Hi, we need a small wheeled teaching robot with an arm on its back. The customer is a training company that runs its own robotics classrooms, owns the robots and has its own technicians mend them. Pupils drive it by map or by a line on the floor, then sort things: it picks up 32 mm wooden cubes and other smooth-topped parts of up to 500 g from stands, keeps them level, sets them on its own back and drives on. Plan for 100 robots a year.

The stands are 100 to 200 mm high, and the arm should reach 300 mm out from the axis it turns on. The back also needs a free patch 130 mm square, for a tray of up to 1 kg. The practice lanes allow a robot 520 mm wide. One teacher has to carry it, so keep it under 12 kg. It should do 0.4 m/s on flat, hard indoor floors. It must run on the packs they already own: 11.1 V, 5.2 Ah, 46 x 32 mm and 136 to 140 mm long. We want 30 minutes from one pack, even with the whole robot drawing its full 90 W. A technician should change a pack in five minutes with hand tools, and change a drive belt or a wheel without stripping the rest of the robot. It needs an emergency stop to IEC 60204-1, and the arm mustn't drop on somebody's hand when it's pressed.

We're a small machine shop with two assemblers, and our moulding press takes nothing larger than 120 mm across.

# The design

**What a sorting lesson asks of the robot**

The worst arm case is 500 g at full stretch. I allow 0.4 kg for wrist, tool and camera, and 0.2 kg for the forearm. The worst driving case is 12 kg plus the 1 kg tray. At 1 m/s² with 4 N of rolling drag, that takes 17 N, or 0.43 N m at each of two 100 mm wheels.

**Main choices**

| Choice | Taken | Alternative, and why it loses |
|---|---|---|
| Steering | Two driven wheels in front, two omni wheels behind | Plain rear wheels scrub: 59 N x 0.6 x 0.25 m = 8.8 N m against the turn, where the drives' rated torque gives 2 x 22 N x 0.149 m = 6.6 N m |
| | | Four driven mecanum wheels add two motors (1.24 kg) for a sideways motion that nobody asks for |
| Drive motors | Outside the wheel pods | Inside the body, each adds up to 2 x (2.2 A)² x 0.8 ohm = 7.7 W of heat beside a fanless 15 W computer |
| Elbow drive | Motor at the shoulder, with crank and rod | A motor on the elbow loads the shoulder with 0.9 x 9.81 x 0.28 + 0.51 x 9.81 x 0.135 = 3.1 N m, over its rated 2.8 |
| Grip | 20 mm suction cup | Fingers need free space beside every cube |

**An arm that works behind and unloads in front**

The turntable stands 55 mm ahead of the rear axle. This leaves the front of the deck free for a marked square of 148 mm. The links are 135 and 147 mm long, and the tool hangs 59 mm beyond the wrist. Buffers keep the elbow 15° from straight, so the reach is 280 + 59 = 339 mm.

Tipping over the rear axle: the load, tool, forearm and pump box pull with about 300 kg mm. The drive motors, battery, scanner and shoulder motors alone hold 335 kg mm, before chassis, wheels and shells count.

**Torque, axis by axis**

| Axis | Needs | Has |
|---|---|---|
| Turntable | 0.125 kg m² at full stretch | 1.3 N m rated, through a 6:1 belt: 200°/s in 0.34 s |
| Shoulder | 1.1 kg x 9.81 x 0.135 m, plus the upper arm: 1.6 N m; braking in 0.2 s adds 0.35, or 0.7 if both links are moving | 2.8 rated, 4 peak |
| Forearm | 0.9 kg x 9.81 x 0.147 m, plus its own weight: 1.4 N m; braking adds 0.35, or 0.7 if both links are moving | 2.8 rated, 4 peak |
| Tool | Friction and the hose's twist | 0.25 rated |
| Each wheel | 0.43 N m | 1.1 rated, 1.9 peak |

The shoulder motors are 42 mm steppers with 10:1 gearheads: 0.59 N m x 1.5/2 A x 10 x 0.9 = 4 N m. Steppers skip steps when overloaded, so I keep a wide margin on the wheels.

At peak torque the 40 mm crank loads its rod with up to 280 N. The tightest spot is the shoulder hub's keyway. 4 N m at 4.4 mm is 910 N, on a flank 0.8 mm high and 7.5 mm long beside the set screw: about 150 MPa, where 6061-T6 yields near 270. The turntable's two 25 x 37 mm bearings sit 11 mm apart and take 3.6 N m, about 330 N each, which is small for their size.

**Keeping a cube level and holding it**

Two parallelograms in series tie the wrist to the turret: an anchor, a 135 mm rod, a rocker on the elbow and a 147 mm rod. The tool stays upright in every pose without a motor or software. The levers never come nearer than 27° to their rods, so they don't jam.

The cup's lip encloses 254 mm². At 50 kPa that holds 12.7 N, against 4.9 N for 500 g. The cup sits on a sprung plunger with 6 mm of travel, which forgives stands of uneven height.

**Stopping without a drop**

The button stands on the far flank, in the 90° that the turntable never sweeps. It cuts the wheels at once. The arm brakes under power and loses its drives after 0.5 s, which is longer than the turntable's 0.34 s. The boards are drawn bare, so the circuit for this delay isn't in the model yet. The vacuum stays on. Relays then short the shoulder motors' coils, which brake the arm but don't hold it. Holding brakes would add mass and length to motors that already stand out of the turret. Even so, before any robot goes to a classroom, both shoulder motors must get spring-applied brakes, tried under load, which close before the drives let go, and by themselves if the supply fails. Still to be worked out are their torque (at least 2.3 N m / 10 = 0.23 N m at the motor), their length and mass beside the turret, their coils' share of the 90 W, their leads through the turntable's shaft, and outputs on the arm's board that close them in time.

**Pieces, materials and processes**

The press stops at 120 mm, so only wheel parts and the cup are moulded, none over 100 mm across. Shells are sintered and need no mould.

| Family | Material | Process, and what it asks |
|---|---|---|
| Chassis tray, arm seat | 5052, 2 mm | Laser cut and bent; inner radius 3 mm |
| End panel, scanner plate, base lid | 5052, 2 mm | Laser cut |
| Pod plates, yoke, arm cheeks, levers, rods | 6061-T6, 3 to 5 mm | Laser cut flat; fits and threads drilled in a jig |
| Hubs, rims, turntable shaft | 6061-T6 | Turned |
| Yoke foot, wrist bracket | 6061-T6 | Milled |
| Axles, elbow and wrist pins | Stainless 303 | Turned, tapped at both ends |
| Shells, guards, covers, boxes | PA12 | Sintered, mostly 1.6 to 3 mm walls |
| Omni halves | PA6-GF30 | Injection moulded; draft, ribs and pockets |
| Tyres, rollers | Natural rubber | Cured on rims and cores |
| Suction cup | Silicone | Compression moulded |

Motors, gearheads, belts, pulleys, bearings, pump, valve, computer, cameras, scanner and servo are bought.

**Getting cables past a turning joint**

Motor leads, signal lead, camera lead and air hose rise through the turntable's hollow shaft, in a sleeve with a 15.4 mm bore. They fill about a fifth of it. The turntable is limited to ±135°, and a stop screw under it protects them. The camera's lead has three parts, so the one that twists is renewed alone.

**Building it and mending it**

1. Each pod is built on its outer plate, then screwed to the tray.
2. Electronics, arm seat, shells, battery and nose follow.
3. The arm's base goes onto standoffs that pass through the deck, so the nylon carries none of it. The motor and signal leads are plugged in here and drawn up through the shaft as the arm is built over them.
4. The links are built from the middle outward and slid onto the near shoulder drive; then the far drive slides in.
5. Tool, covers, turret halves and pump box come last.

Two screws free the nose, and the battery slides out forwards. Foam pads take up its spread in length. A pod opens by four hexagon screws that a spanner reaches from the side. Once the drive axle's screw is shortened as the check below asks, the outer half then comes away with its wheels and belt, and the inner plate stays on the chassis.

**Check against the brief**

| Target | Verdict |
|---|---|
| 500 g at 300 mm | Met: the shoulder needs 2.3 of 2.8 N m with both links braking; reach is 339 mm |
| Stands of 100 to 200 mm | Met: for cubes 300 mm out, the shoulder lies at 72° and 48°, the forearm at 40° and 17°, all inside their ranges. With the shoulder at 85°, the cup's long stem brings it down to 95 mm there, below the lowest stand; on a stem 25 mm shorter, parts under 20 mm high would have to lie closer in |
| Parts kept level | By geometry in every pose; play, estimated at 0.8°, to be tested |
| Sets cubes on its back | Met: the deck's cross is reached with shoulder at 23° and forearm at 60° |
| 130 mm patch, 1 kg | Met: 148 mm; the load bends the deck's overhang with at most 1.1 N m, about 4 MPa in the 20 mm of side wall left behind the scanner's slot |
| 520 mm wide | Met: 458 mm over the motors |
| 12 kg | Met by estimate: 8.9 to 10.2 kg |
| 0.4 m/s | Met: 100 rpm on 100 mm wheels is 0.52 m/s |
| 30 minutes at 90 W | Met with a fresh pack: 57.7 Wh / 90 W = 38 min; aged packs to be tested |
| Packs they own | They fit: 140.6 mm is clear between the scanner's front posts. Open until the buyer answers: do they have the plug and thermistor I assume, and give 90 W / 9.6 V = 9.4 A? |
| Driving by map or line | Scanner, line sensor and the encoders' magnets and bare boards are in the model; the boards' circuits and the software are still to be made and tried |
| 100 a year, two assemblers | Not shown: the hours per robot must be worked out from a timed first build |
| Pack changed in 5 minutes | Two screws and one plug; time to be tested |
| Belt or wheel changed alone | Missed as drawn: the shell leaves a spanner only 10 mm at the drive axle, and each wheel's outer screw lies under a stuck-on acrylic panel. That axle's inner screw sits 8 mm deep but has only 10 - 2.8 = 7.2 mm to back out, so it must become an M4x10; the panels need clips or screws instead of glue |
| Emergency stop | Category 0 for the wheels and 1 for the arm are intended; the arm's delay circuit must still be designed, then both tested |
| Arm doesn't drop | Missed: under its rated load it sinks, at an estimated 45°/s at most, until it rests on something. If the supply fails in a fast downward move, it falls |

Other weak spots:

- The forearm can reach the pump box in one corner of its range, so the controller must keep it out.
- With the arm stretched out behind, little weight rests on the drive wheels. The robot should travel with the arm drawn in.
- The line sensor runs 6.5 mm above the floor, so thresholds are out.
- The model still lacks the shoulder motors' spring-applied brakes.

design.py (build123d, millimetres) builds the pieces and their assembly, and ends with product, the parts list, where each made piece names the folder of its shop programs. Its other words: bodies: what moves as one, the first standing still; joins: how the copies of a body hold; joints: a tree, each at 0 in the pose drawn; stops: copies that meet at the end of a range; loops: pins that close a linkage; couples: gears, screws, belts and cables; rolls: how it runs on the floor; springs: their two ends; order: each copy with the way it comes from, and how far; show: about six seconds of the product at work; along: threaded on before the wire is fixed; yearly: how many are made in a year; spec: the ratings, loads, sizes and flows of such a product; drives: what moves each axis; tools: tool points with their payload; harnesses: wires and cables with their ends, holds and runs, cut to length. Part 1 of 5:

FILE: design.py
"""Educational mobile manipulator: a two-motor vehicle with omni idlers under a four-axis parallelogram arm."""

import math
from functools import cache

from build123d import *


def polar(r, angle, about=(0, 0)):
    return (about[0] + r * math.cos(math.radians(angle)), about[1] + r * math.sin(math.radians(angle)))


def circle_of(r, count, start=0, about=(0, 0)):
    return [polar(r, start + 360 * k / count, about) for k in range(count)]


def grid(xs, ys):
    return [(x, y) for x in xs for y in ys]


# ================================================================ Sizes
# The origin is on the floor under the turntable; the vehicle drives toward +x. "Out" is a distance from the middle plane.

# ---- Holes and fits
CLEAR = {2: 2.4, 3: 3.4, 4: 4.5, 5: 5.5}
SINK = 6.8  # ISO 10642 M3 head
CLINCH_HOLE, STANDOFF_HOLE = {3: 4.2, 4: 5.4}, {3: 4.2, 4: 7.1}
PILOT = {2.2: 1.7, 2.9: 2.3}  # thread-forming screws in plastic
GAP, SLIP, PRESS = 0.3, 0.02, 0.01  # between printed pieces; off a shaft that slides in; off a bearing seat
NEMA17, NEMA17_HOLES, NEMA17_PILOT = 42.3, 31, 22
NEMA23, NEMA23_HOLES, NEMA23_PILOT, NEMA23_SHAFT = 56.4, 47.14, 38.1, 6.35
BOARD = 1.6

# ---- Body
BODY_REAR, BODY_FRONT, BODY_HALF, BELLY, DECK = -104, 265, 100, 15, 150
BODY_R, FRONT_R, BODY_WALL = 16, 6, 2
SEAM = 75  # the shell parts here, to close round the chassis
SLOT_X, SLOT_LOW, SLOT_HIGH, NOSE_X = 150, 100, 118, 251
WINDOW_LOW, WINDOW_HIGH, WINDOW_R, END_WINDOW_HALF, SIDE_WINDOW = 29, 124, 14, 82, (-80, 130)
PANEL_X, PANEL_SCREWS = -101, grid((-73, 73), (46, 108))
VGA, ETHERNET, REAR_USB = (-11, 62), (-50, 94), [(-53, 65), (22, 65), (44, 65)]  # (y, z)
ARM_SOCKET, ARM_SOCKET_HALF, POWER_KEY, AUDIO = (73, 66), 6.2, (0, 81), (-40, 81)
AERIAL, AERIAL_OUT, AERIAL_LONG, AERIAL_RISE = (-66, 109), 124, 142, 24
LAMPS, VENTS = grid((-39, -1, 7), (110,)), [(-32 + 6 * k, 88) for k in range(11)]
SWITCH, CHARGE_JACK, FUSE, FUSE_THREAD = (-62, 112), (116, 110), (104, 92), 12  # on the far side
STOP_BUTTON, STOP_BUTTON_D, STOP_BUTTON_THREAD = (-26, 130), 30, 22  # on the far flank, in the sector that J1 never sweeps
STOP_BOX, STOP_BOX_Z, STOP_BOX_WALL, STOP_LID, STOP_FOOT, STOP_RIB = 40, (106, 153), 2, 3, (88, WINDOW_HIGH - 2), 6
STOP_LEAD, STOP_LEAD_D = (STOP_BUTTON[0], 114), 10
STOP_BOX_SCREWS, STOP_LID_SCREWS = grid((STOP_BUTTON[0] - 13, STOP_BUTTON[0] + 13), (117,)), circle_of(22, 4, 45, STOP_BUTTON)
LOAD_MARK, LOAD_CROSS, LOAD_HALF, MARK_WIDE, MARK_DEEP = (183, 0), (8, 29), 74, 1.6, 0.6

# ---- Chassis and what it carries
SHEET, BEND_R = 2, 3
TRAY_GROMMET, SEAT_TOP = 20, DECK - BODY_WALL
TRAY_Z, TRAY_HALF, TRAY_TOP, TRAY_X, TONGUE_HALF, TONGUE_END = 21, 93, 138, (-88, 140), 68, 245
FLOOR = TRAY_Z + SHEET
SEAT_X, SEAT_LOW, SEAT_SCREWS, ARM_SCREWS = (-70, 104), 123, grid((-55, 96), (131,)), grid((-4,), (-70, 70)) + grid((70,), (-46, 2))
SHELL_SCREWS, SEAM_SCREWS, NOSE_SCREWS = grid((-40, 155), (-59, 59)), grid((228,), (-89, 89)) + grid((-95,), (-91.5, 91.5)), grid((236,), (-56, 56))
PC_X, PC_HALF, PC_Z, PC_FEET = (PANEL_X + SHEET, 13), 66, (46, 106), grid((-75, -5), (-73, 73))
PC_FRONT_USB, PC_POWER, PC_AERIAL = [(-22, 92), (0, 92), (22, 92)], (48, 70), (-50, 92)
DRIVE_BOARD, DRIVE_BOARD_SIZE, DRIVE_BOARD_Z, DRIVE_BOARD_HOLES = (85, 0), (100, 130), TRAY_Z + 8, grid((-45, 45), (-60, 60))
SCANNER, SCANNER_Z, SCANNER_POSTS = (195, 0), FLOOR + 50, grid((-20,), (-45, 45)) + grid((20,), (-73.5, 73.5))  # the battery slides out between the front two
SCANNER_SCREWS = circle_of(28, 3, 0)
BATTERY, BATTERY_PAD = (32, 138, 46), 5
BAY, BAY_TOE, END_PAD, END_PAD_Z = 146.4, 7, (18, 16), FLOOR + 10  # between the end stops, which open toward the nose; their pads take up packs of 136 to 140
LINE_SENSOR, LINE_SCREWS, LINE_PLUG_Y, LINE_BOARD = (256, 0), grid((0,), (-29, 29)), -42, 2.5  # under the nose, 61 ahead of the drive axle
DEPTH_Z, DEPTH_SCREWS, SONAR_Z, SONAR_EYES, SONAR_SCREWS = 60, grid((250,), (-22.5, 22.5)), 42, grid((-13, 13), (0,)), grid((-26, 26), (0,))

# ---- Wheel pods, as (x, z)
WHEEL_R, WHEELBASE = 50, 250
OMNI = (-55, WHEEL_R)
DRIVE = (OMNI[0] + WHEELBASE, WHEEL_R)
MOTOR, MOTOR_TURN, MOTOR_LENGTH, MOTOR_CAP, MOTOR_SOCKET = (43, 113), 37, 50, 11, (NEMA23 / 2 + 4, 18)
MOTOR_SCREWS = circle_of(NEMA23_HOLES / math.sqrt(2), 4, MOTOR_TURN + 45, MOTOR)
RING_R, RING_BORE_R, GUARD_HALF, KNEE, KNEE_R, GUARD_WALL = 50, 45, 26, (58, 40), 16, 2.5
SKIRT_ENDS, GROOVE_MOUTH = (13, 50.5), 6.5  # x where the guard's skirt ends square, over and under the bar; half the tension groove's opening
BAR_HALF, BAR_PANEL_HALF, INLAY_HALF, ACRYLIC = 25, 17, 18, 2
POD_PLATE, INNER_PLATE, OUTER_PLATE = 4, (110, 114), (175, 179)  # out, from and to
GUARD, BAR, DRUM, DRUM_R, INLAY_OUT, BAR_PANEL_OUT = (165, 186), (168, 183), (141, 162), 44, 183.5, 182.5
ARROWS, ARROW_ANGLES, ARROW_ARM, ARROW_WIDE = [(156 + 20 * k, WHEEL_R) for k in range(3)], (125, 0, -125), 10, 3.6
POD_CABLE, GROMMET_BORE, GROMMET_HOLE = (75, 48), 14, 17  # the motor lead's plug passes through
POD_MOUNTS = [(10, WHEEL_R), (115, WHEEL_R), (25, 110)]
IDLERS, IDLER_R, IDLER_OUT, IDLER_FLATS, IDLER_WAY = [(58, 41), (64, 72)], 8, 161, 10, 45
IDLER_SLOT = [polar(end, IDLER_WAY, IDLERS[0]) for end in (-3, 4)]  # the first idler, a toothed one, lies in slots and tensions the belt; the second runs on its back
DRIVE_PITCH, DRIVE_TEETH, IDLER_TEETH, BELT_OUT, BELT_WIDE = 3, (16, 40), 18, 163.5, 9  # HTD 3M
GUARD_SCREWS, BAR_SCREWS, DRUM_LEGS = [(50, 57), (105, WHEEL_R)], [(-35, WHEEL_R), (-5, WHEEL_R)], [polar(25, a, MOTOR) for a in (10, 90, 170)]
LIGHT_BOARD_X, LIGHT_BOARD_HALF, LIGHT_PLUG_X = (-72, 10), 12, -64  # from the drive axle
ENCODER_SIZE, ENCODER_HOLES, ENCODER_OUT = (-8, 22, 13), grid((0,), (-9.5, 9.5)), 151
TYRE_OUT, TYRE_WIDE, RIM_R, RIM_HOLES, PULLEY_SCREWS = 149, 24, 35, circle_of(22.5, 6, 30), circle_of(11.5, 3)
HUB_OUT, WHEEL_BEARINGS, WHEEL_SEAT = (119, 155), (119, 151), 16 - PRESS
OMNI_OUT, ROLLERS, ROLLER_R, ROLLER_LONG, ROLLER_PIN = 122, 8, 9.5, 21, 28
OMNI_HALF, OMNI_SPOKE = 10, 9.5  # the rows meet at their naves, so that each roller clears the other row's spokes by 1
OMNI_NAVE_R, OMNI_POCKET, OMNI_WEB, OMNI_RIB, OMNI_SEAT = 29.5, (13.6, 27.8), 2.5, 1.8, 3.5
ROLLER_AT, ROW_TURN, OMNI_BOLT_R, OMNI_BORE, OMNI_FLANGE = WHEEL_R - ROLLER_R, 180 / ROLLERS, 23, 22, OMNI_OUT - 6
OMNI_SCREWS = circle_of(OMNI_BOLT_R, 4, ROW_TURN / 2)

# ---- Arm: axes
SHOULDER = (0, DECK + 138)
UPPER_ARM, FOREARM, TOOL_OFFSET = 135, 147, 59
J1_POSE, J2_POSE, J3_POSE = -90, 62, 42  # from the near side, so that the arm serves both the work and the deck; from upright; below level
J1_RANGE, J2_RANGE, J3_RANGE, J4_RANGE = (-135, 135), (-5, 85), (-10, 90), (-145, 145)
UPPER_ANGLE, FORE_ANGLE = 90 + J2_POSE, 180 + J3_POSE  # from +x toward +z
ELBOW = polar(UPPER_ARM, UPPER_ANGLE, SHOULDER)
WRIST = polar(FOREARM, FORE_ANGLE, ELBOW)

# ---- Arm: base
BASE, BASE_R, BASE_TOP, BASE_PLATE, BASE_WALL, STATUS_LAMP = 158, 14, DECK + 53, 3, 3, (-64, -65)
BASE_NOTCHES = [(-55, -29, 168), (-11, 11, 171), (21, 39, 171), (49, 65, 173)]  # y from and to, top
BASE_SOCKETS = (-48, -36, 30, 57)  # y of pump, valve, supply and USB
BASE_VENTS, BASE_VENT_Z, BASE_VENT_WIDE = range(-60, 61, 6), (DECK + 8, DECK + 44), 3  # in the front and the far wall
BASE_FLOOR, BRIDGE_Z, LID_Z = DECK + BASE_PLATE, DECK + 36, BASE_TOP - SHEET
BRIDGE_POSTS, LID_POSTS = [(-16, -64), (62, -62), (66, 16), (-16, 64)], circle_of(52, 3)
J1_MOTOR, J1_MOTOR_LONG, J1_PITCH, J1_TEETH, J1_BELT_Z, J1_BELT_WIDE = (49, 49), 34, 2, (20, 120), DECK + 41.8, 6
J1_MOTOR_SHAFT, J1_PINION_LONG = 14, 10.3  # a cut shaft and a pulley without a hub end 1 below the lid
J1_BEARINGS, J1_FLANGE, J1_BORE, J1_PILOT, J1_SHOULDER = (DECK + 21, DECK + 32), (DECK + 50, DECK + 56), 18, 24, 28.5
J1_SEAT_SCREWS, J1_PULLEY_SCREWS, TURRET_BOLTS = circle_of(26.5, 4), circle_of(19.5, 4), circle_of(19, 4, 45)
J1_SEAT, J1_JOURNAL, J1_SPACER_BORE, J1_PRELOAD = 37 - PRESS, 25 - SLIP / 2, 25.1, 0.02  # the load turns with the shaft, so the outer rings are the tight ones
J1_END_PLAY = 0.08  # of a 6805 with normal clearance, pressed into its seat
J1_THREAD, J1_NUT_FLATS, J1_MAGNET, J1_MAGNET_Z = (J1_BEARINGS[0] - 6, J1_BEARINGS[0] + 0.5), 32, (44, 30), (DECK + 17, DECK + 20)
STOP_R, STOP_HEAD, STOP_OVERRUN = 36, 8.5, 3
J1_SENSOR_R, J1_SENSOR_POST, J1_SENSOR_SIZE, J1_SENSOR_HOLES = 27, 18, (-4, 21, 15), grid((17,), (-10.5, 10.5))  # the ring gives 78 mT radially and 20 across; the chip needs 15
HOUSING_BLOCK, HOUSING_SCREW_Z, HOUSING_SCREWS = (8, 12), 8.5, ((0, -22), (90, -12))  # the way that a wall faces, and the place along it
ARM_BOARD, ARM_BOARD_SIZE, ARM_BOARD_Z, ARM_BOARD_HOLES = (-49, 0), (52, 142), DECK + 8, [(21, -66), (21, 66), (-21, -21), (-21, 43)]

# ---- Arm: turret
TURRET_FOOT, TURRET_R, TURRET_LEDGE, TURRET_TOP, TURRET_TILT = BASE_TOP + 1, 68, BASE_TOP + 22, 321, 6
TURRET_ROWS = ((TURRET_FOOT, 66, 66, 53, 14), (330, 41, 85, 45, 13))  # z, half length, radius of front and back, half width, corner
TURRET_SLOT_HALF, TURRET_SLOT_LOW, TURRET_WALL, MOTOR_WINDOW = (27, 29), 268, 2, 45
TURRET_SEAM = -16  # where the two halves meet
GEARHEAD_D, GEARHEAD_LONG, ARM_MOTOR_LONG, GEARHEAD_SHAFT, GEARHEAD_BOLT_R, GEARHEAD_PILOT = 36, 35, 48, 22, 15, 20
GEARHEAD_SHAFT_D, GEARHEAD_COLLAR, KEY, KEY_SPAN, KEY_SEAT, KEYWAY = 8, 3, 2, (-20, -6), 2.8, 5  # DIN 6885 A 2 x 2 x 14; seat and keyway from the axis
SHOULDER_BUFFERS, SHOULDER_STOPS = [(34, -5), (-10.5, 32)], (J2_RANGE[1] + STOP_OVERRUN, J2_RANGE[0] - STOP_OVERRUN)  # on the upper arm as it lands, forward and back
TURNTABLE_R, FOOT_Z, FOOT_HALF, FOOT_HIGH, YOKE, LEVER_PLATE = 60, J1_FLANGE[1] + BASE_PLATE, 30, 12, (28, 33), 5
YOKE_SCREWS, YOKE_DOWELS = grid((-23, 23), (FOOT_Z + 7,)), grid((-6, 6), (FOOT_Z + 7,))
FOOT_CHAMFER, YOKE_CABLE, ANCHOR_SCREWS = 1.5, (-4, 250), grid((19,), (236, 260))
CAMERA_TIES, CAMERA_RISE, FLOOR_TIE = [(0, 250), (-12, 274)], 20, (-16, 9)  # the camera's lead: on the anchor, over the J1 shaft and by the J2 axis; on the base's floor
TURRET_TIES, TURRET_SCREWS, TURRET_CABLE = grid((-41, 41), (236,)), grid((-7, 7), (FOOT_Z + 7.5,)), (10, 246)  # (y, z)

# ---- Arm: links. Outlines run along the link from its first pivot, and above the line of its pivots
CHEEK, UPPER_CHEEK, FORE_CHEEK, WRIST_HALF, COVER_WALL = 3, (23, 26), (18, 21), 16, 1.6
ELBOW_HEAD, ELBOW_HEAD_R, BUFFER_R, BUFFER_ANGLE, LEAST_FOLD = (UPPER_ARM + 3, 17), 33, 32.5, 50, 15
BUFFER, COVER_SCREW = polar(BUFFER_R, BUFFER_ANGLE, (UPPER_ARM, 0)), polar(BUFFER_R, 108, (UPPER_ARM, 0))
UPPER_POSTS, TAIL_POST, FORE_POST = [(55, 5.5), (83, 5.5)], (35, 5), (106, 5)
UPPER_COVER = [(0, 49), (38, 46), (40, 43), (95, 44), (98, 48), (134, 53), (122, 62), (6, 60)]
FORE_COVER = [(-13, 52), (12, 51), (30, 46), (84, 46), (107, 50), (93, 65), (-4, 63)]
FORE_COVER_NOSE = 100  # the front wall ends short of the side walls, clear of the servo and its lead with J3 on its buffer
UPPER_CLIPS, FORE_CLIPS, CLIP_HOSE, CLIP_CABLE = (24, 86), [(36, 41), (64, 41)], (-2, 2.4), (2.4, 2.4)
SERVO_SOCKET, RELEASE_KEY = 72, 85
UPPER_TOP, FORE_TOP, UPPER_CATCHES, FORE_CATCHES = 55, 57, [(50, 47.5), (85, 47.5)], [(38, 50), (76, 50)]
COVER_BARB, FORE_COVER_SCREW = 0.6, (64, 51.5)
TILT_BOARD, FORE_BOARD, LINK_BOARD_HOLES = (62, 51), (58, 54), grid((0,), (-11, 11))
TILT_BOARD_SIZE, FORE_BOARD_SIZE, UPPER_TIES, FORE_TIE, SIGNAL_Y = (32, 30), (68, 30), (13, 112), 2, 10
LEVER, ROD, ROD_BEARING, ROD_EYE_R = (8, 13), (2.4, 5.4), (3, 6), 6.5  # out, from and to
DRIVE_ROD, DRIVE_ROD_EYE_R = (3, 6), 9
SHOULDER_SEAT, LINK_SEAT, ROD_SEAT = 21 - PRESS, 13 - PRESS, 8 - PRESS
CRANK, TAIL_ANGLE, UPPER_ROD_WIDE, FORE_ROD_WIDE = 40, 167, 9, 7
CRANK_ANGLE = FORE_ANGLE - TAIL_ANGLE
CRANK_HEEL, CRANK_HEEL_WIDE, CRANK_STOP = 25, 8, CRANK_ANGLE - J3_POSE + J3_RANGE[1] + STOP_OVERRUN  # the heel lands on J3's buffer
HEEL_OFFSET, CRANK_TRAVEL = CRANK_HEEL_WIDE / 2 + 4, J3_RANGE[1] - J3_RANGE[0] + 2 * STOP_OVERRUN  # from a heel's middle line to the buffer's axis; from stop to stop
CRANK_HEELS = (180, 180 - CRANK_TRAVEL - 2 * math.degrees(math.atan2(HEEL_OFFSET, CRANK_HEEL)))  # the second lands on the buffer's other side as the forearm rises
REAR_LEVER, FRONT_LEVER = (36, 40), (42, 140)  # the levelling levers: length, angle
CRANK_PIN, TAIL_PIN = polar(CRANK, CRANK_ANGLE, SHOULDER), polar(CRANK, CRANK_ANGLE, ELBOW)
ANCHOR_PIN, ROCKER_REAR, ROCKER_FRONT, WRIST_PIN = polar(*REAR_LEVER, SHOULDER), polar(*REAR_LEVER, ELBOW), polar(*FRONT_LEVER, ELBOW), polar(*FRONT_LEVER, WRIST)
HUB_D, HUB_LONG, HUB_PILOT, HUB_SCREWS = 28, 8, 12, circle_of(10.5, 3, 30)
HUB_SPIGOT, CRANK_SPIGOT = YOKE[1] - GEARHEAD_COLLAR - UPPER_CHEEK[0], 2.8  # the near hub stops on its shaft's collar, and so locates the arm sideways
HUB_COLLAR, HUB_JOURNAL, CIRCLIP_GROOVE = 14, (HUB_LONG + 1, HUB_LONG + 8.7), (11.5, HUB_LONG + 6, 1.1)  # DIN 471 12: diameter, place, width
WRIST_FRONT, WRIST_LOW, WRIST_HIGH, WRIST_SLOT, WRIST_SLOT_FLOOR, WRIST_SCREW_SEAT = -41, -13, 35, (1, 8), 13, 13
SOCKET_D, SOCKET_Z, SOCKET_DEEP, THUMB_X = 12, -2, 18, -32

# ---- Tool, from the J4 axis at the wrist pivot's height
TOOL = (WRIST[0] - TOOL_OFFSET, WRIST[1])
SERVO_X, SERVO_HALF, SERVO_Z, SERVO_EARS, SERVO_SCREWS = (-30, 10), 10, (3, 39.5), 10, grid((-34, 14), (-5, 5))
FRAME_X, FRAME_LOW, TOOL_BEARING_Z, CAMERA_PEGS = (-38, TOOL_OFFSET + WRIST_FRONT), -17, -16, [(-34, -11), (-34, -3)]
PEG_D, PEG_FLOAT = 2.9, 0.4  # the upper peg locates the camera case, and the lower one floats so far each way in a slot
SPINDLE_D, SPINDLE_LOW, STEM_TOP, STEM_LOW, STEM_FLATS, CUP_LOW, CUP_D, CUBE = 17, -50, -59, -92, 10, -103, 20, 32  # the long stem takes the cup below the lowest stand
PORT_Z, TOOL_SEAT = STEM_TOP - 4, 16.05
STEM_NECK, STEM_COLLAR, STEM_END = 6, 7, STEM_LOW - 8  # the cup is stretched over a collar
PLUNGER_D, PLUNGER_TRAVEL = 7, 6
PLUNGER_TOP, SPRING_TOP, SPRING_D, SPRING_WIRE, GUIDE_PIN_Z, GUIDE_SLOT, STEM_STUD, STEM_RELIEF = -35, -22, 6, 0.5, -42, 3.05, (5, 6), (3.9, 1.5)
CAMERA, CAMERA_R, CAMERA_LOW, CAMERA_HIGH, CAMERA_BOOT, BOOT_TOP = (-58, 0), 20, -22, 14, (-53, 0), 40
CAMERA_LUGS, CAMERA_SOCKET_Z, CAMERA_JAW, MICROPHONE = [(-80, -18), (-28, -23), (-42, 26)], CAMERA_HIGH - 4.2, -21, (-54, -11)

# ---- Pump box
PUMP_BOX_X, PUMP_BOX_HALF, PUMP_BOX_Z, PUMP_BOX_R, PUMP_WALL = (-158, -112), 46, (111, 206), 6, 2
PUMP_VENT_Z = 166
HOLDER_TOP, HOLDER_WALL, HOLDER_SCREWS = 161, 2.5, grid((-84,), (-19, 19))
BOX_SCREW = (-135, 132)  # on the far side
PUMP_SOCKETS = [(-123, 149), (-123, 130)]  # (x, z): pump, valve
PUMP, PUMP_Z, VALVE, VALVE_Z, PUMP_SCREWS = (-131, 20), (140, 198), (-122, -22), (176, 200), grid((-38, 38), (119, 198))


# ================================================================ Features
CUT, KEEP = Mode.SUBTRACT, Mode.INTERSECT
SIDE, END = Plane.XZ, Plane.YZ


def block(x0, x1, y0, y1, z0, z1, mode=Mode.ADD):
    with Locations(((x0 + x1) / 2, (y0 + y1) / 2, (z0 + z1) / 2)):
        Box(abs(x1 - x0), abs(y1 - y0), abs(z1 - z0), mode=mode)


def rounds(d, start, end, at=((0, 0),), mode=Mode.ADD, on=Plane.XY):
    with Locations(*[on.location * Pos(*p, (start + end) / 2) for p in at]):
        Cylinder(d / 2, abs(end - start), mode=mode)


def holes(d, start, end, at=((0, 0),), on=Plane.XY):
    rounds(d, start, end, at, CUT, on)


def cones(d0, d1, start, end, at=((0, 0),), mode=Mode.ADD, on=Plane.XY):
    with Locations(*[on.location * Pos(*p, (start + end) / 2) for p in at]):
        Cone(d0 / 2, d1 / 2, end - start, mode=mode)


def prism(sketch, start, end, mode=Mode.ADD, on=Plane.XY, taper=0):
    extrude(on.offset(start) * sketch, end - start, dir=on.z_dir, taper=taper, mode=mode)


def spun(points, mode=Mode.ADD):
    """Revolves a profile of (radius, z) about Z."""
    revolve(SIDE * outline(points), Axis.Z, mode=mode)


def outline(points, r=0):
    """A polygon with corners of radius r; a point's third number is its own radius."""
    turn = sum(a[0] * b[1] - a[1] * b[0] for a, b in zip(points, [*points[1:], points[0]]))
    with BuildSketch() as s:
        Polygon(*[p[:2] for p in (points if turn > 0 else points[::-1])], align=None)
        for p in points:
            if radius := p[2] if len(p) > 2 else r:
                fillet(s.vertices().sort_by_distance((*p[:2], 0))[0], radius)
    return s.sketch


def pane(x0, x1, y0, y1, r=0):
    return outline([(x0, y0), (x1, y0), (x1, y1), (x0, y1)], r)


def square(side, r=0):
    return pane(-side / 2, side / 2, -side / 2, side / 2, r)


def hexagon(flats):
    with BuildSketch() as s:
        RegularPolygon(flats / 2, 6, major_radius=False)
    return s.sketch


def disc(at, r):
    with BuildSketch() as s:
        with Locations(at):
            Circle(r)
    return s.sketch


def wrap(*wheels):
    """What a band encloses that runs anticlockwise round (centre, radius) in turn; a negative radius presses on its back."""
    spans = []
    for (a, ra), (b, rb) in zip(wheels, [*wheels[1:], wheels[0]]):
        normal = math.degrees(math.atan2(b[1] - a[1], b[0] - a[0]) - math.acos((ra - rb) / math.dist(a, b)))
        spans.append((polar(ra, normal, a), polar(rb, normal, b), normal))
    with BuildSketch() as s:
        with BuildLine():
            for (start, end, normal), following in zip(spans, [*spans[1:], spans[0]]):
                Line(start, end)
                TangentArc(end, following[0], tangent=polar(1, normal + 90))
        make_face()
    return s.sketch


def slot(a, b, wide):
    return wrap((a, wide / 2), (b, wide / 2))


def mirrored(piece):
    with BuildPart() as p:
        mirror(piece, Plane.XY)
    return p.part


def top_edges(builder, axis=Axis.Z, end=-1):
    return builder.faces().sort_by(axis)[end].outer_wire().edges()


# ================================================================ Places
NEAR, FAR = -1, 1
SIDES = (NEAR, FAR)


def outward(side, at, out, turn=0):
    """At (x, z) on that side, with Z pointing away from the middle plane."""
    return Plane((at[0], side * out, at[1]), (polar(1, turn)[0], 0, polar(1, turn)[1]), (0, side, 0)).location


def inward(side, at, out, turn=0):
    return outward(-side, at, -out, turn)


def upright(side, span):
    """A plate drawn in (x, z) that fills that span."""
    return outward(NEAR, (0, 0), span[0] if side == NEAR else -span[1])


def link(at, angle, y=0):
    """X along a link from its pivot, Y above it, Z across the robot."""
    return outward(FAR, at, y, angle)


def along(at, angle, point):
    """Where a link's point lies, as (x, z)."""
    return polar(point[1], angle - 90, polar(point[0], angle, at))


def up(at, z, turn=0):
    return Location((*at, z), (0, 0, turn))


def down(at, z, turn=0):
    return up(at, z, turn) * Rot(180, 0, 0)


def facing(way, x, at):
    """At (y, z), with Z pointing that way along x, and Y up."""
    return Plane((x, *at), (0, way, 0), (way, 0, 0)).location


# ================================================================ Outer forms; "inset" gives the room inside a wall
def nose_corner(side, r, inset):
    """What rounding takes off the nose's upper edge."""
    y, z = BODY_HALF - inset, SLOT_LOW - inset
    with BuildSketch() as s:
        with BuildLine():
            arc = ThreePointArc((side * (y - r), z + 0.2), (side * (y - 0.28 * r), z - 0.28 * r), (side * (y + 0.2), z - r))
            Polyline(arc @ 1, (side * (y + 0.5), z + 0.5), arc @ 0)
        make_face()
    return s.sketch


@cache
def body_form(inset=0):
    with BuildPart() as p:
        block(BODY_REAR + inset, BODY_FRONT - inset, inset - BODY_HALF, BODY_HALF - inset, BELLY + inset, DECK - inset)
        fillet([e for e in p.edges() if e.center().X < NOSE_X], BODY_R - inset)
        fillet(top_edges(p, Axis.X), FRONT_R - inset)
        gap, middle = SLOT_HIGH - SLOT_LOW, (SLOT_HIGH + SLOT_LOW) / 2
        prism(slot((SLOT_X + gap / 2, middle), (BODY_FRONT + gap, middle), gap + 2 * inset), -BODY_HALF - 1, BODY_HALF + 1, CUT, SIDE)
        fillet(p.edges().filter_by(Axis.Y).sort_by_distance((BODY_FRONT, 0, SLOT_HIGH + 1))[0], FRONT_R - 1 - inset)
        for side in SIDES:
            full = nose_corner(side, BODY_R - inset, inset)
            loft([END.offset(SLOT_X + 10) * nose_corner(side, 1.5, inset), END.offset(SLOT_X + 34) * full], ruled=True, mode=CUT)
            prism(full, SLOT_X + 34, BODY_FRONT + 1, CUT, END)
        block(NOSE_X + inset, BODY_FRONT + 1, -BODY_HALF - 1, BODY_HALF + 1, 0, middle, CUT)
    return p.part


def nose_section(inset=0):
    return pane(inset - BODY_HALF, BODY_HALF - inset, BELLY + inset, SLOT_LOW - inset, BODY_R - inset)


@cache
def nose_form(inset=0):
    with BuildPart() as p:
        prism(nose_section(inset), NOSE_X, BODY_FRONT - inset, on=END)
        fillet(top_edges(p, Axis.X), FRONT_R - inset)
    return p.part


@cache
def guard_outline(inset=0):
    with BuildSketch() as s:
        add(wrap((MOTOR, RING_R - inset), (KNEE, KNEE_R - inset), (DRIVE, GUARD_HALF - inset), ((MOTOR[0] + 60, WHEEL_R + GUARD_HALF + 14), -14 - inset)))
    return s.sketch


@cache
def inlay_outline(inset=0):
    low, high = WHEEL_R - INLAY_HALF, WHEEL_R + INLAY_HALF
    return wrap(((KNEE[0] - 19, high - 6), 4 - inset), ((KNEE[0] + 6, low + 9), 9 - inset), ((DRIVE[0] + 2, WHEEL_R), INLAY_HALF - inset))


def bar_outline(half, clear):
    with BuildSketch() as s:
        add(slot(OMNI, (KNEE[0] - 8, WHEEL_R), 2 * half))
        add(guard_outline(-clear), mode=CUT)
        add(pane(KNEE[0] - 14, DRIVE[0], 0, DECK), mode=CUT)
    return s.sketch


def turret_section(half_long, radius, half_wide, corner, inset):
    with BuildSketch() as s:
        Rectangle(3 * half_long, 2 * (half_wide - inset))
        for way in (-1, 1):
            with Locations((way * (radius - half_long), 0)):
                add(disc((0, 0), radius - inset), rotation=90, mode=KEEP)
        fillet(s.vertices(), corner - inset)
    return s.sketch


@cache
def turret_form(inset=0):
    with BuildPart() as tower:
        loft([Plane.XY.offset(z) * turret_section(*row, inset) for z, *row in TURRET_ROWS], ruled=True)
        split(bisect_by=Plane(Location((0, 0, TURRET_TOP - inset), (0, TURRET_TILT, 0))), keep=Keep.BOTTOM)
        fillet(top_edges(tower), 3.5 - inset)
    with BuildPart() as foot:
        r, top = TURRET_R - inset, TURRET_LEDGE - inset
        spun([(0, TURRET_FOOT), (r, TURRET_FOOT), (r - 1, top - 2, 1.5), (r - 18, top + 1), (0, top + 1)])
        prism(outline([(inset - 44, -45), (inset - 26, -70), (70, -70), (70, 70), (inset - 26, 70), (inset - 44, 45)]), TURRET_FOOT, TURRET_TOP, KEEP)
    with BuildPart() as p:
        add([tower.part, foot.part])
    return p.part


def catch_windows(catches):
    return [pane(u - 4, u + 4, v - 1.5, v + 1.5, 0.5) for u, v in catches]


@cache
def upper_cheek_outline():
    with BuildSketch() as s:
        add(outline([(0, -14), (30, -1, 20), (UPPER_ARM - 15, -1), (UPPER_ARM + 6, 49), (UPPER_ARM - 18, UPPER_TOP, 10), (7, UPPER_TOP, 3), (-5, 38, 8), (-14, 0)]))
        add([disc((0, 0), 16), disc(ELBOW_HEAD, ELBOW_HEAD_R)])
        add([outline([(40, 15), (93, 15), (100, 28), (44, 28)], 4), *catch_windows(UPPER_CATCHES)], mode=CUT)
    return s.sketch


@cache
def fore_cheek_outline():
    with BuildSketch() as s:
        add(outline([(0, -8), (18, -1, 10), (FOREARM - 18, -1, 10), (FOREARM - 3, -9), (FOREARM + 11, 2), (FOREARM + 12, 11, 8), (FOREARM + 2, 31, 20),
                     (FOREARM - 9, 45, 6), (106, 49), (96, FORE_TOP, 3), (-4, FORE_TOP, 3), (-11, 49, 3), (-9, 0)]))
        add([disc((0, 0), 10), disc((FOREARM, 0), 11.5)])
        add([pane(32, 104, 14, 26, 5), *catch_windows(FORE_CATCHES)], mode=CUT)
        with BuildLine(mode=Mode.PRIVATE) as sweep:  # the elbow's buffer runs in this slot, and its end is the stop
            CenterArc((0, 0), BUFFER_R, BUFFER_ANGLE + LEAST_FOLD + 1, 60)
        SlotArc(sweep.wire(), 9.2, mode=CUT)
    return s.sketch


def wrist_outline():
    return outline([(WRIST_FRONT, WRIST_LOW), (-3, WRIST_LOW, 1), (10, -5, 6), (10, 8, 6), (-22, WRIST_HIGH, 6), (WRIST_FRONT, WRIST_HIGH)], 3)


@cache
def pump_box_form(inset=0):
    with BuildPart() as p:
        prism(pane(inset - PUMP_BOX_HALF, PUMP_BOX_HALF - inset, PUMP_BOX_Z[0] + inset, PUMP_BOX_Z[1] - inset, PUMP_BOX_R - inset), PUMP_BOX_X[0] + inset, PUMP_BOX_X[1] - inset, on=END)
        fillet(top_edges(p, Axis.X) + top_edges(p, Axis.X, 0), 2.5 - inset)
    return p.part


# ================================================================ Vehicle: body
def shifted(points, by):
    return [(x + by[0], y + by[1]) for x, y in points]


def end_window(inset=0):
    return pane(inset - END_WINDOW_HALF, END_WINDOW_HALF - inset, WINDOW_LOW + inset, WINDOW_HIGH - inset, WINDOW_R - inset)


def side_window(inset=0):
    return pane(SIDE_WINDOW[0] + inset, SIDE_WINDOW[1] - inset, WINDOW_LOW + inset, WINDOW_HIGH - inset, WINDOW_R - inset)


@cache
def body_shell():
    with BuildPart() as p:
        add(body_form())
        add(body_form(BODY_WALL), mode=CUT)
        for side in SIDES:
            prism(side_window(-BODY_WALL), side * (BODY_HALF - 2.5) - 1.5, side * (BODY_HALF - 2.5) + 1.5, on=SIDE)
        prism(side_window(), -BODY_HALF - 1, BODY_HALF + 1, CUT, SIDE)
        prism(end_window(-BODY_WALL), BODY_REAR + 1, PANEL_X + SHEET + 8, on=END)
        prism(end_window(), BODY_REAR - 1, PANEL_X + SHEET + 8, CUT, END)
        for y, z in PANEL_SCREWS:
            block(PANEL_X + SHEET, PANEL_X + SHEET + 8, y - math.copysign(4.5, y), math.copysign(END_WINDOW_HALF + 1, y), z - 4.5, z + 4.5)
        holes(4, PANEL_X + SHEET, PANEL_X + SHEET + 6, PANEL_SCREWS, END)
    return p.part


def load_marks():
    """A cross and four corners show where the load is set down."""
    corner = (LOAD_HALF, LOAD_HALF)
    with BuildSketch() as s:
        with PolarLocations(0, 4):
            add([slot(*(polar(r, 45) for r in LOAD_CROSS), MARK_WIDE), slot(corner, polar(15, 180, corner), MARK_WIDE), slot(corner, polar(15, 270, corner), MARK_WIDE)])
    return Pos(*LOAD_MARK) * s.sketch


def make_upper_shell():
    with BuildPart() as p:
        add(body_shell())
        split(bisect_by=Plane.XY.offset(SEAM), keep=Keep.TOP)
        prism(pane(SHEET - TRAY_HALF - GAP, TRAY_HALF - SHEET + GAP, SEAT_LOW, DECK - BODY_WALL, BEND_R + SHEET), SEAT_X[0] - 1, SEAT_X[1] + 1, CUT, END)
        holes(69, SLOT_LOW - 5, SLOT_LOW + 1, [SCANNER])  # the scanner's head
        rounds(8, SEAM, SLOT_LOW - 3.5, SEAM_SCREWS)
        for x, y in SEAM_SCREWS:
            block(x - 1, x + 1, y, math.copysign(BODY_HALF - 1, y), SEAM, SLOT_LOW - 12)
        add(body_form(), mode=KEEP)
        holes(PILOT[2.9], SEAM, SEAM + 10, SEAM_SCREWS)
        rounds(8, DECK - 10, DECK - 1, HOLDER_SCREWS)
        holes(PILOT[2.9], DECK - 8.5, DECK, HOLDER_SCREWS)
        holes(STANDOFF_HOLE[4] + 1, DECK - 3, DECK, ARM_SCREWS)  # the arm stands on the seat's standoffs, not on the nylon
        prism(load_marks(), DECK - MARK_DEEP, DECK, CUT)
        for y in (-40, 0, 40):  # ribs in the overhanging deck
            block(SLOT_X + 10, BODY_FRONT - 12, y - 0.8, y + 0.8, SLOT_HIGH + 1, DECK - 1)
            block(SEAT_X[1] + 3, SLOT_X + 10, y - 0.8, y + 0.8, DECK - 12, DECK - 1)
    return p.part


BAY_ENDS = [Pos(SCANNER[0], side * BAY / 2, END_PAD_Z) * Rot(0, 0, side * BAY_TOE + 90 * (1 - side)) * Rot(90, 0, 0) for side in SIDES]  # Y up, Z toward the battery


def make_lower_shell():
    with BuildPart() as p:
        add(body_shell())
        split(bisect_by=Plane.XY.offset(SEAM), keep=Keep.BOTTOM)
        rounds(11, BELLY + 1, TRAY_Z, SHELL_SCREWS + NOSE_SCREWS)
        holes(CLEAR[3], BELLY, TRAY_Z, SHELL_SCREWS + NOSE_SCREWS)
        holes(7, BELLY, TRAY_Z - 3.5, SHELL_SCREWS + NOSE_SCREWS)
        rounds(10, BELLY + 4, SEAM, SEAM_SCREWS)
        for x, y in SEAM_SCREWS:
            block(x - 1, x + 1, y, math.copysign(BODY_HALF - 1, y), BELLY + 12, SEAM)
            block(x - 5, x + 5, y - math.copysign(5, y), y, BELLY + 1.5, BELLY + 5)
        add(body_form(), mode=KEEP)
        holes(CLEAR[3], BELLY, SEAM, SEAM_SCREWS)
        holes(6.8, BELLY, SEAM - 2.5, SEAM_SCREWS)
        low, top, half = BELLY + 1 - END_PAD_Z, END_PAD[1] / 2 + 1, END_PAD[0] / 2 + 1
        for end in BAY_ENDS:  # end stops for the battery
            prism(pane(-half, half, low, top), -2.5, 0, on=Plane(end))
            prism(outline([(low, -1), (low, -11), (top, -2.5), (top, -1)]), -1.5, 1.5, on=Plane(end * END.location))
    return p.part


def make_nose_cap():
    with BuildPart() as p:
        add(nose_form())
        add(nose_form(BODY_WALL), mode=CUT)
        prism(nose_section(1), NOSE_X + 0.5, NOSE_X + 3, on=END)
        prism(nose_section(BODY_WALL + GAP), NOSE_X - 4, NOSE_X + 1, on=END)
        prism(nose_section(2 * BODY_WALL), NOSE_X - 4, NOSE_X + 3, CUT, END)
        block(230, BODY_FRONT - 1.5, -62, 62, FLOOR, FLOOR + 3)
        for _, y in NOSE_SCREWS:  # two lugs take the screws and keep the battery in
            block(SCANNER[0] + BATTERY[0] / 2 + GAP, BODY_FRONT - 1.5, y - 4.5, y + 4.5, FLOOR, FLOOR + 8)
        holes(4, FLOOR, FLOOR + 6, NOSE_SCREWS)
        # Shelf, bosses and windows for the depth camera, the sonar and the line sensor
        block(243, BODY_FRONT - 1, -32, 32, DEPTH_Z - 3, DEPTH_Z)
        holes(CLEAR[3], DEPTH_Z - 3, DEPTH_Z, DEPTH_SCREWS)
        prism(pane(-45 - GAP, 45 + GAP, DEPTH_Z, DEPTH_Z + 25 + GAP, 8), BODY_FRONT - 3, BODY_FRONT, CUT, END)
        holes(7, BELLY, FLOOR + 3, DEPTH_SCREWS)
        holes(16.6, BODY_FRONT - 3, BODY_FRONT, shifted(SONAR_EYES, (0, SONAR_Z)), END)
        rounds(6, BODY_FRONT - 12, BODY_FRONT - 1, shifted(SONAR_SCREWS, (0, SONAR_Z)), on=END)
        holes(PILOT[2.2], BODY_FRONT - 12, BODY_FRONT - 5, shifted(SONAR_SCREWS, (0, SONAR_Z)), END)
        rounds(7, BELLY, FLOOR + 3, shifted(LINE_SCREWS, LINE_SENSOR))
        holes(PILOT[2.9], BELLY, FLOOR + 1, shifted(LINE_SCREWS, LINE_SENSOR))
        block(NOSE_X - 5, LINE_SENSOR[0] + 3.5, LINE_PLUG_Y - 7.5, LINE_PLUG_Y + 7.5, BELLY, FLOOR + 3, CUT)
    return p.part


def channel(half, web, tips):
    """The section of a bent U: the web's outer face at one height, the legs' tips at the other."""
    inner = web + math.copysign(SHEET, tips - web)
    return outline([(-half, tips), (-half, web, BEND_R + SHEET), (half, web, BEND_R + SHEET), (half, tips),
                    (half - SHEET, tips), (half - SHEET, inner, BEND_R), (SHEET - half, inner, BEND_R), (SHEET - half, tips)])


def make_tray():
    with BuildPart() as p:
        prism(channel(TRAY_HALF, TRAY_Z, TRAY_TOP), *TRAY_X, on=END)
        prism(pane(TRAY_X[1] - 20, TONGUE_END, -TONGUE_HALF, TONGUE_HALF, 8), TRAY_Z, FLOOR)
        prism(pane(SCANNER[0] + 12, SCANNER[0] + 28, -79, 79, 4), TRAY_Z, FLOOR)
        holes(CLINCH_HOLE[3], TRAY_Z, FLOOR, SHELL_SCREWS + shifted(DRIVE_BOARD_HOLES, DRIVE_BOARD))
        holes(STANDOFF_HOLE[4], TRAY_Z, FLOOR, PC_FEET)
        holes(CLEAR[3], TRAY_Z, FLOOR, shifted(SCANNER_POSTS, SCANNER) + NOSE_SCREWS)
        for window in ((-70, 20), (50, 120)):
            prism(pane(*window, -48, 48, 10), TRAY_Z, FLOOR, CUT)
        through = (-TRAY_HALF, TRAY_HALF)
        holes(CLEAR[5], *through, POD_MOUNTS, SIDE)
        holes(CLEAR[4], *through, SEAT_SCREWS, SIDE)
        holes(TRAY_GROMMET, *through, [POD_CABLE], SIDE)
        for x, z in VENTS:
            beside_box = x > STOP_BUTTON[0] + STOP_BOX / 2
            prism(slot((x, z - 12), (x, z + 12), 3), -TRAY_HALF if beside_box else 0, TRAY_HALF, CUT, SIDE)
        holes(CLEAR[3], -TRAY_HALF, 0, STOP_BOX_SCREWS, SIDE)
        holes(STOP_LEAD_D + 3 + GAP, -TRAY_HALF, 0, [STOP_LEAD], SIDE)
        holes(6.5, 0, TRAY_HALF, [AERIAL], SIDE)  # SMA bulkhead socket
        holes(5.1, 0, TRAY_HALF, LAMPS, SIDE)
        holes(8.2, -TRAY_HALF, 0, [CHARGE_JACK], SIDE)  # 5.5 x 2.1 panel jack
        holes(FUSE_THREAD + 0.2, -TRAY_HALF, 0, [FUSE], SIDE)  # 5 x 20 panel fuse holder
        block(SWITCH[0] - 9.6, SWITCH[0] + 9.6, 0, TRAY_HALF, SWITCH[1] - 6.45, SWITCH[1] + 6.45, CUT)  # 19 x 13 rocker switch
    return p.part


def make_arm_seat():
    with BuildPart() as p:
        prism(channel(TRAY_HALF - SHEET, SEAT_TOP, SEAT_LOW), *SEAT_X, on=END)
        holes(CLINCH_HOLE[4], -TRAY_HALF, TRAY_HALF, SEAT_SCREWS, SIDE)
        holes(STANDOFF_HOLE[4], SEAT_LOW, DECK, ARM_SCREWS)
        prism(pane(-50, 50, -58, 58, 12), SEAT_LOW, DECK, CUT)
    return p.part


def stop_box_outline(inset=0):
    return Pos(*STOP_BUTTON) * square(STOP_BOX - 2 * inset, 4 - inset)


def make_stop_box():
    """Its foot reaches through the shell's window to the tray, where a spigot locates it and lines the leads' hole"""
    (low, top), (heel, toe), wall = STOP_BOX_Z, STOP_FOOT, STOP_BUTTON[1] - STOP_BOX / 2 + 1
    with BuildPart() as p:
        prism(stop_box_outline(), low, top)
        for x, _ in STOP_BOX_SCREWS:
            prism(outline([(TRAY_HALF, heel), (TRAY_HALF + 3, heel), (wall + 4, low + 1), (wall, toe), (TRAY_HALF, toe)]), x - STOP_RIB / 2, x + STOP_RIB / 2, on=END)
        rounds(STOP_LEAD_D + 3, -wall, SHEET + 1 - TRAY_HALF, [STOP_LEAD], on=SIDE)
        prism(stop_box_outline(STOP_BOX_WALL), low + STOP_BOX_WALL, top, CUT)
        rounds(7, top - 10, top, STOP_LID_SCREWS)
        holes(PILOT[2.9], top - 10, top, STOP_LID_SCREWS)
        holes(STOP_LEAD_D, -STOP_BUTTON[1], 0, [STOP_LEAD], SIDE)
        holes(PILOT[2.9], -STOP_BUTTON[1], 0, STOP_BOX_SCREWS, SIDE)
    return p.part


def make_stop_lid():
    span = (STOP_BOX_Z[1], STOP_BOX_Z[1] + STOP_LID)
    with BuildPart() as p:
        prism(stop_box_outline(), *span)
        chamfer(top_edges(p), 0.6)
        holes(STOP_BUTTON_THREAD + 0.3, *span, [STOP_BUTTON])  # IEC 60947-5-1 D22
        holes(CLEAR[3], *span, STOP_LID_SCREWS)
    return p.part


def make_end_panel():
    with BuildPart() as p:
        prism(end_window(GAP), 0, SHEET)
        holes(CLEAR[3], 0, SHEET, PANEL_SCREWS)
        holes(9, 0, SHEET, [POWER_KEY])
        holes(6.5, 0, SHEET, [AUDIO])
        prism(Pos(*ARM_SOCKET) * square(2 * ARM_SOCKET_HALF + 0.2), 0, SHEET, CUT)  # Mini-Fit panel socket
        for (y, z), wide, high in [(VGA, 32, 13), (ETHERNET, 17, 15), *((at, 17, 18) for at in REAR_USB)]:  # DE-15, RJ45 and twin USB-A sockets
            prism(pane(y - wide / 2, y + wide / 2, z - high / 2, z + high / 2, 1), 0, SHEET, CUT)
    return p.part


def make_scanner_plate():
    with BuildPart() as p:
        prism(outline([(-27, -52), (14, -80), (27, -80), (36, 0), (27, 80), (14, 80), (-27, 52)], 6), 0, SHEET)
        holes(CLEAR[3], 0, SHEET, SCANNER_POSTS + SCANNER_SCREWS)
    return p.part


def make_battery_pad():
    with BuildPart() as p:
        prism(pane(-9, 9, -20, 20, 3), 0, BATTERY_PAD)
    return p.part


def make_battery_end_pad():
    with BuildPart() as p:
        with BuildSketch():
            RectangleRounded(*END_PAD, 2)
        extrude(amount=BATTERY_PAD)
    return p.part


# ================================================================ Vehicle: wheel pods. Z is the distance out
def pod_plate_holes():
    holes(CLEAR[4], 0, POD_PLATE, [OMNI, DRIVE])
    holes(CLEAR[5], 0, POD_PLATE, IDLERS[1:])
    prism(slot(*IDLER_SLOT, CLEAR[5]), 0, POD_PLATE, CUT)


def make_inner_plate():
    with BuildPart() as p:
        prism(guard_outline(5), 0, POD_PLATE)
        prism(slot(OMNI, (KNEE[0] + 10, WHEEL_R), 40), 0, POD_PLATE)
        pod_plate_holes()
        holes(CLEAR[5], 0, POD_PLATE, POD_MOUNTS)
        holes(16, 0, POD_PLATE, [POD_CABLE])
        for start, end in ((-34, -12), (138, 170)):
            prism(slot((start, WHEEL_R), (end, WHEEL_R), 18), 0, POD_PLATE, CUT)
        holes(36, 0, POD_PLATE, [(MOTOR[0] + 14, MOTOR[1] - 2)])
    return p.part

def make_outer_plate():
    with BuildPart() as p:
        prism(guard_outline(GUARD_WALL + GAP), 0, POD_PLATE)
        prism(slot(OMNI, (KNEE[0] + 10, WHEEL_R), 2 * (BAR_HALF - GUARD_WALL - GAP)), 0, POD_PLATE)
        pod_plate_holes()
        holes(NEMA23_PILOT + 0.3, 0, POD_PLATE, [MOTOR])  # NEMA 23 face
        holes(4, 0, POD_PLATE, MOTOR_SCREWS)
        holes(3, 0, POD_PLATE, GUARD_SCREWS + BAR_SCREWS + DRUM_LEGS)
        holes(GROMMET_BORE + 1, 0, POD_PLATE, [POD_CABLE])
        holes(20, 0, POD_PLATE, [(-20, WHEEL_R)])
        prism(slot((11, WHEEL_R), (28, WHEEL_R), 20), 0, POD_PLATE, CUT)
        plug = DRIVE[0] + LIGHT_PLUG_X
        prism(pane(plug - 6, plug + 6, WHEEL_R - 6, WHEEL_R + 6, 2), 0, POD_PLATE, CUT)
    return p.part


@cache
def make_near_guard():
    groove = [polar(more, IDLER_WAY, end) for more, end in zip((-1.2, 1.2), IDLER_SLOT)]
    with BuildPart() as p:
        prism(guard_outline(), *GUARD)
        fillet(top_edges(p), 3)
        prism(guard_outline(GUARD_WALL), GUARD[0], OUTER_PLATE[1], CUT)
        prism(slot(OMNI, (KNEE[0] + 10, WHEEL_R), 2 * (BAR_HALF - GUARD_WALL)), GUARD[0], OUTER_PLATE[1], CUT)
        block(*SKIRT_ENDS, 0, WHEEL_R + BAR_HALF, GUARD[0], OUTER_PLATE[1], CUT)
        holes(2 * RING_BORE_R, *GUARD, [MOTOR])
        prism(inlay_outline(), INLAY_OUT, GUARD[1], CUT)
        prism(inlay_outline(2), OUTER_PLATE[1] + 2, INLAY_OUT, CUT)
        prism(slot((DRIVE[0] + LIGHT_BOARD_X[0] + 6, WHEEL_R), (DRIVE[0] + 2, WHEEL_R), 2 * INLAY_HALF - 5), *GUARD, CUT)
        prism(slot(*IDLER_SLOT, 14), OUTER_PLATE[1], INLAY_OUT)
        holes(CLEAR[3], *GUARD, GUARD_SCREWS)
        holes(GROMMET_HOLE + 2, INLAY_OUT - 2, GUARD[1], [POD_CABLE])
        holes(GROMMET_BORE + 2, *GUARD, [POD_CABLE])
        holes(11, OUTER_PLATE[1], OUTER_PLATE[1] + 3.2, IDLERS[1:])
        # This groove keeps the tension screw's head from turning, so that a spanner on the post frees the idler with the covers on
        prism(slot(*groove, 8.3), OUTER_PLATE[1], INLAY_OUT, CUT)
        block(groove[1][0], POD_CABLE[0], POD_CABLE[1] - GROOVE_MOUTH, POD_CABLE[1] + GROOVE_MOUTH, INLAY_OUT - 2, INLAY_OUT, CUT)  # it opens into the recess of the grommet's lip
    return p.part


def make_far_guard():
    return mirrored(make_near_guard())


def arrows(wide):
    with BuildSketch() as s:
        for at in ARROWS:
            add([slot(at, polar(ARROW_ARM, angle, at), wide) for angle in ARROW_ANGLES])
    return s.sketch


def make_inlay():
    with BuildPart() as p:
        prism(inlay_outline(GAP), 0, ACRYLIC)
        prism(arrows(ARROW_WIDE + 2 * GAP), 0, ACRYLIC, CUT)
        holes(GROMMET_HOLE, 0, ACRYLIC, [POD_CABLE])
    return p.part


def make_light_window():
    with BuildPart() as p:
        prism(pane(ARROWS[0][0] - 12, ARROWS[-1][0] + 14, WHEEL_R - 12.5, WHEEL_R + 12.5, 7), -1.2, 0)
        prism(arrows(ARROW_WIDE), 0, ACRYLIC + 0.2)
    return p.part


@cache
def make_near_bar_cover():
    with BuildPart() as p:
        prism(slot(OMNI, DRIVE, 2 * BAR_HALF), *BAR)
        fillet(top_edges(p), 4)
        prism(bar_outline(BAR_HALF + 1, GAP), *BAR, KEEP)
        prism(slot(OMNI, DRIVE, 2 * (BAR_HALF - GUARD_WALL)), BAR[0], OUTER_PLATE[1], CUT)
        prism(bar_outline(BAR_PANEL_HALF + GAP, 6 - GAP), BAR_PANEL_OUT, BAR[1], CUT)
        holes(9, *BAR, [OMNI])
        holes(CLEAR[3], *BAR, BAR_SCREWS)
        holes(7, OUTER_PLATE[1] + 1.6, BAR[1], BAR_SCREWS)
    return p.part


def make_far_bar_cover():
    return mirrored(make_near_bar_cover())


def make_bar_panel():
    with BuildPart() as p:
        prism(bar_outline(BAR_PANEL_HALF, 6), 0, ACRYLIC)
    return p.part


DRUM_BOSSES = [(MOTOR[0] + y, MOTOR[1]) for _, y in ENCODER_HOLES]


@cache
def make_near_drum():
    with BuildPart() as p:
        rounds(2 * DRUM_R, *DRUM, [MOTOR])
        fillet(top_edges(p, end=0), 2)
        holes(2 * DRUM_R - 3.2, DRUM[0] + 2, DRUM[1], [MOTOR])
        rounds(9.6, DRUM[0] + 1, OUTER_PLATE[0], DRUM_LEGS)
        holes(CLEAR[3], DRUM[0], OUTER_PLATE[0], DRUM_LEGS)
        holes(6.6, DRUM[0], OUTER_PLATE[0] - 2.5, DRUM_LEGS)
        rounds(5.5, DRUM[0] + 1, ENCODER_OUT, DRUM_BOSSES)
        holes(PILOT[2.2], ENCODER_OUT - 6.5, ENCODER_OUT, DRUM_BOSSES)
        holes(22, *DRUM, IDLERS[1:])
        block(MOTOR[0] - 7, MOTOR[0] + 7, MOTOR[1] - DRUM_R, MOTOR[1] - 30, ENCODER_OUT - 4, DRUM[1], CUT)  # the sensor's lead
    return p.part


def make_far_drum():
    return mirrored(make_near_drum())


def post(d, long, thread, deep):
    """A round post, tapped at both ends."""
    with BuildPart() as p:
        rounds(d, 0, long)
        chamfer(p.edges().filter_by(GeomType.CIRCLE), 0.3)
        holes(thread, 0, deep)
        holes(thread, long - deep, long)
    return p.part


def stepped_pin(steps, thread, deep):
    """Steps of (diameter, z at which it ends) from z = 0, tapped at both ends."""
    with BuildPart() as p:
        for (d, end), (_, start) in zip(steps, [(0, 0), *steps]):
            rounds(d, start, end)
        chamfer(top_edges(p) + top_edges(p, end=0), 0.3)
        holes(thread, 0, deep)
        holes(thread, steps[-1][1] - deep, steps[-1][1])
    return p.part


def tube(d, bore, long):
    with BuildPart() as p:
        rounds(d, 0, long)
        holes(bore, 0, long)
    return p.part


def make_pod_mount():
    return post(14, INNER_PLATE[0] - TRAY_HALF, 5, 9)


def make_idler_post():
    long = IDLER_OUT - INNER_PLATE[1]
    with BuildPart() as p:
        prism(hexagon(IDLER_FLATS), 0, long)
        holes(5, 0, 10)
        holes(5, long - 10, long)
    return p.part


def make_axle():
    # 0.2 short, so that its outer screw clamps the bearings and spacers
    return stepped_pin([(10, WHEEL_BEARINGS[0] - INNER_PLATE[1]), (8 - SLIP, OUTER_PLATE[0] - INNER_PLATE[1] - 0.2)], 4, 10)


def make_bearing_spacer():
    return tube(10.5, 8.2, WHEEL_BEARINGS[1] - WHEEL_BEARINGS[0] - 5)


def make_axle_spacer():
    return tube(10.5, 8.2, OUTER_PLATE[0] - WHEEL_BEARINGS[1] - 5)
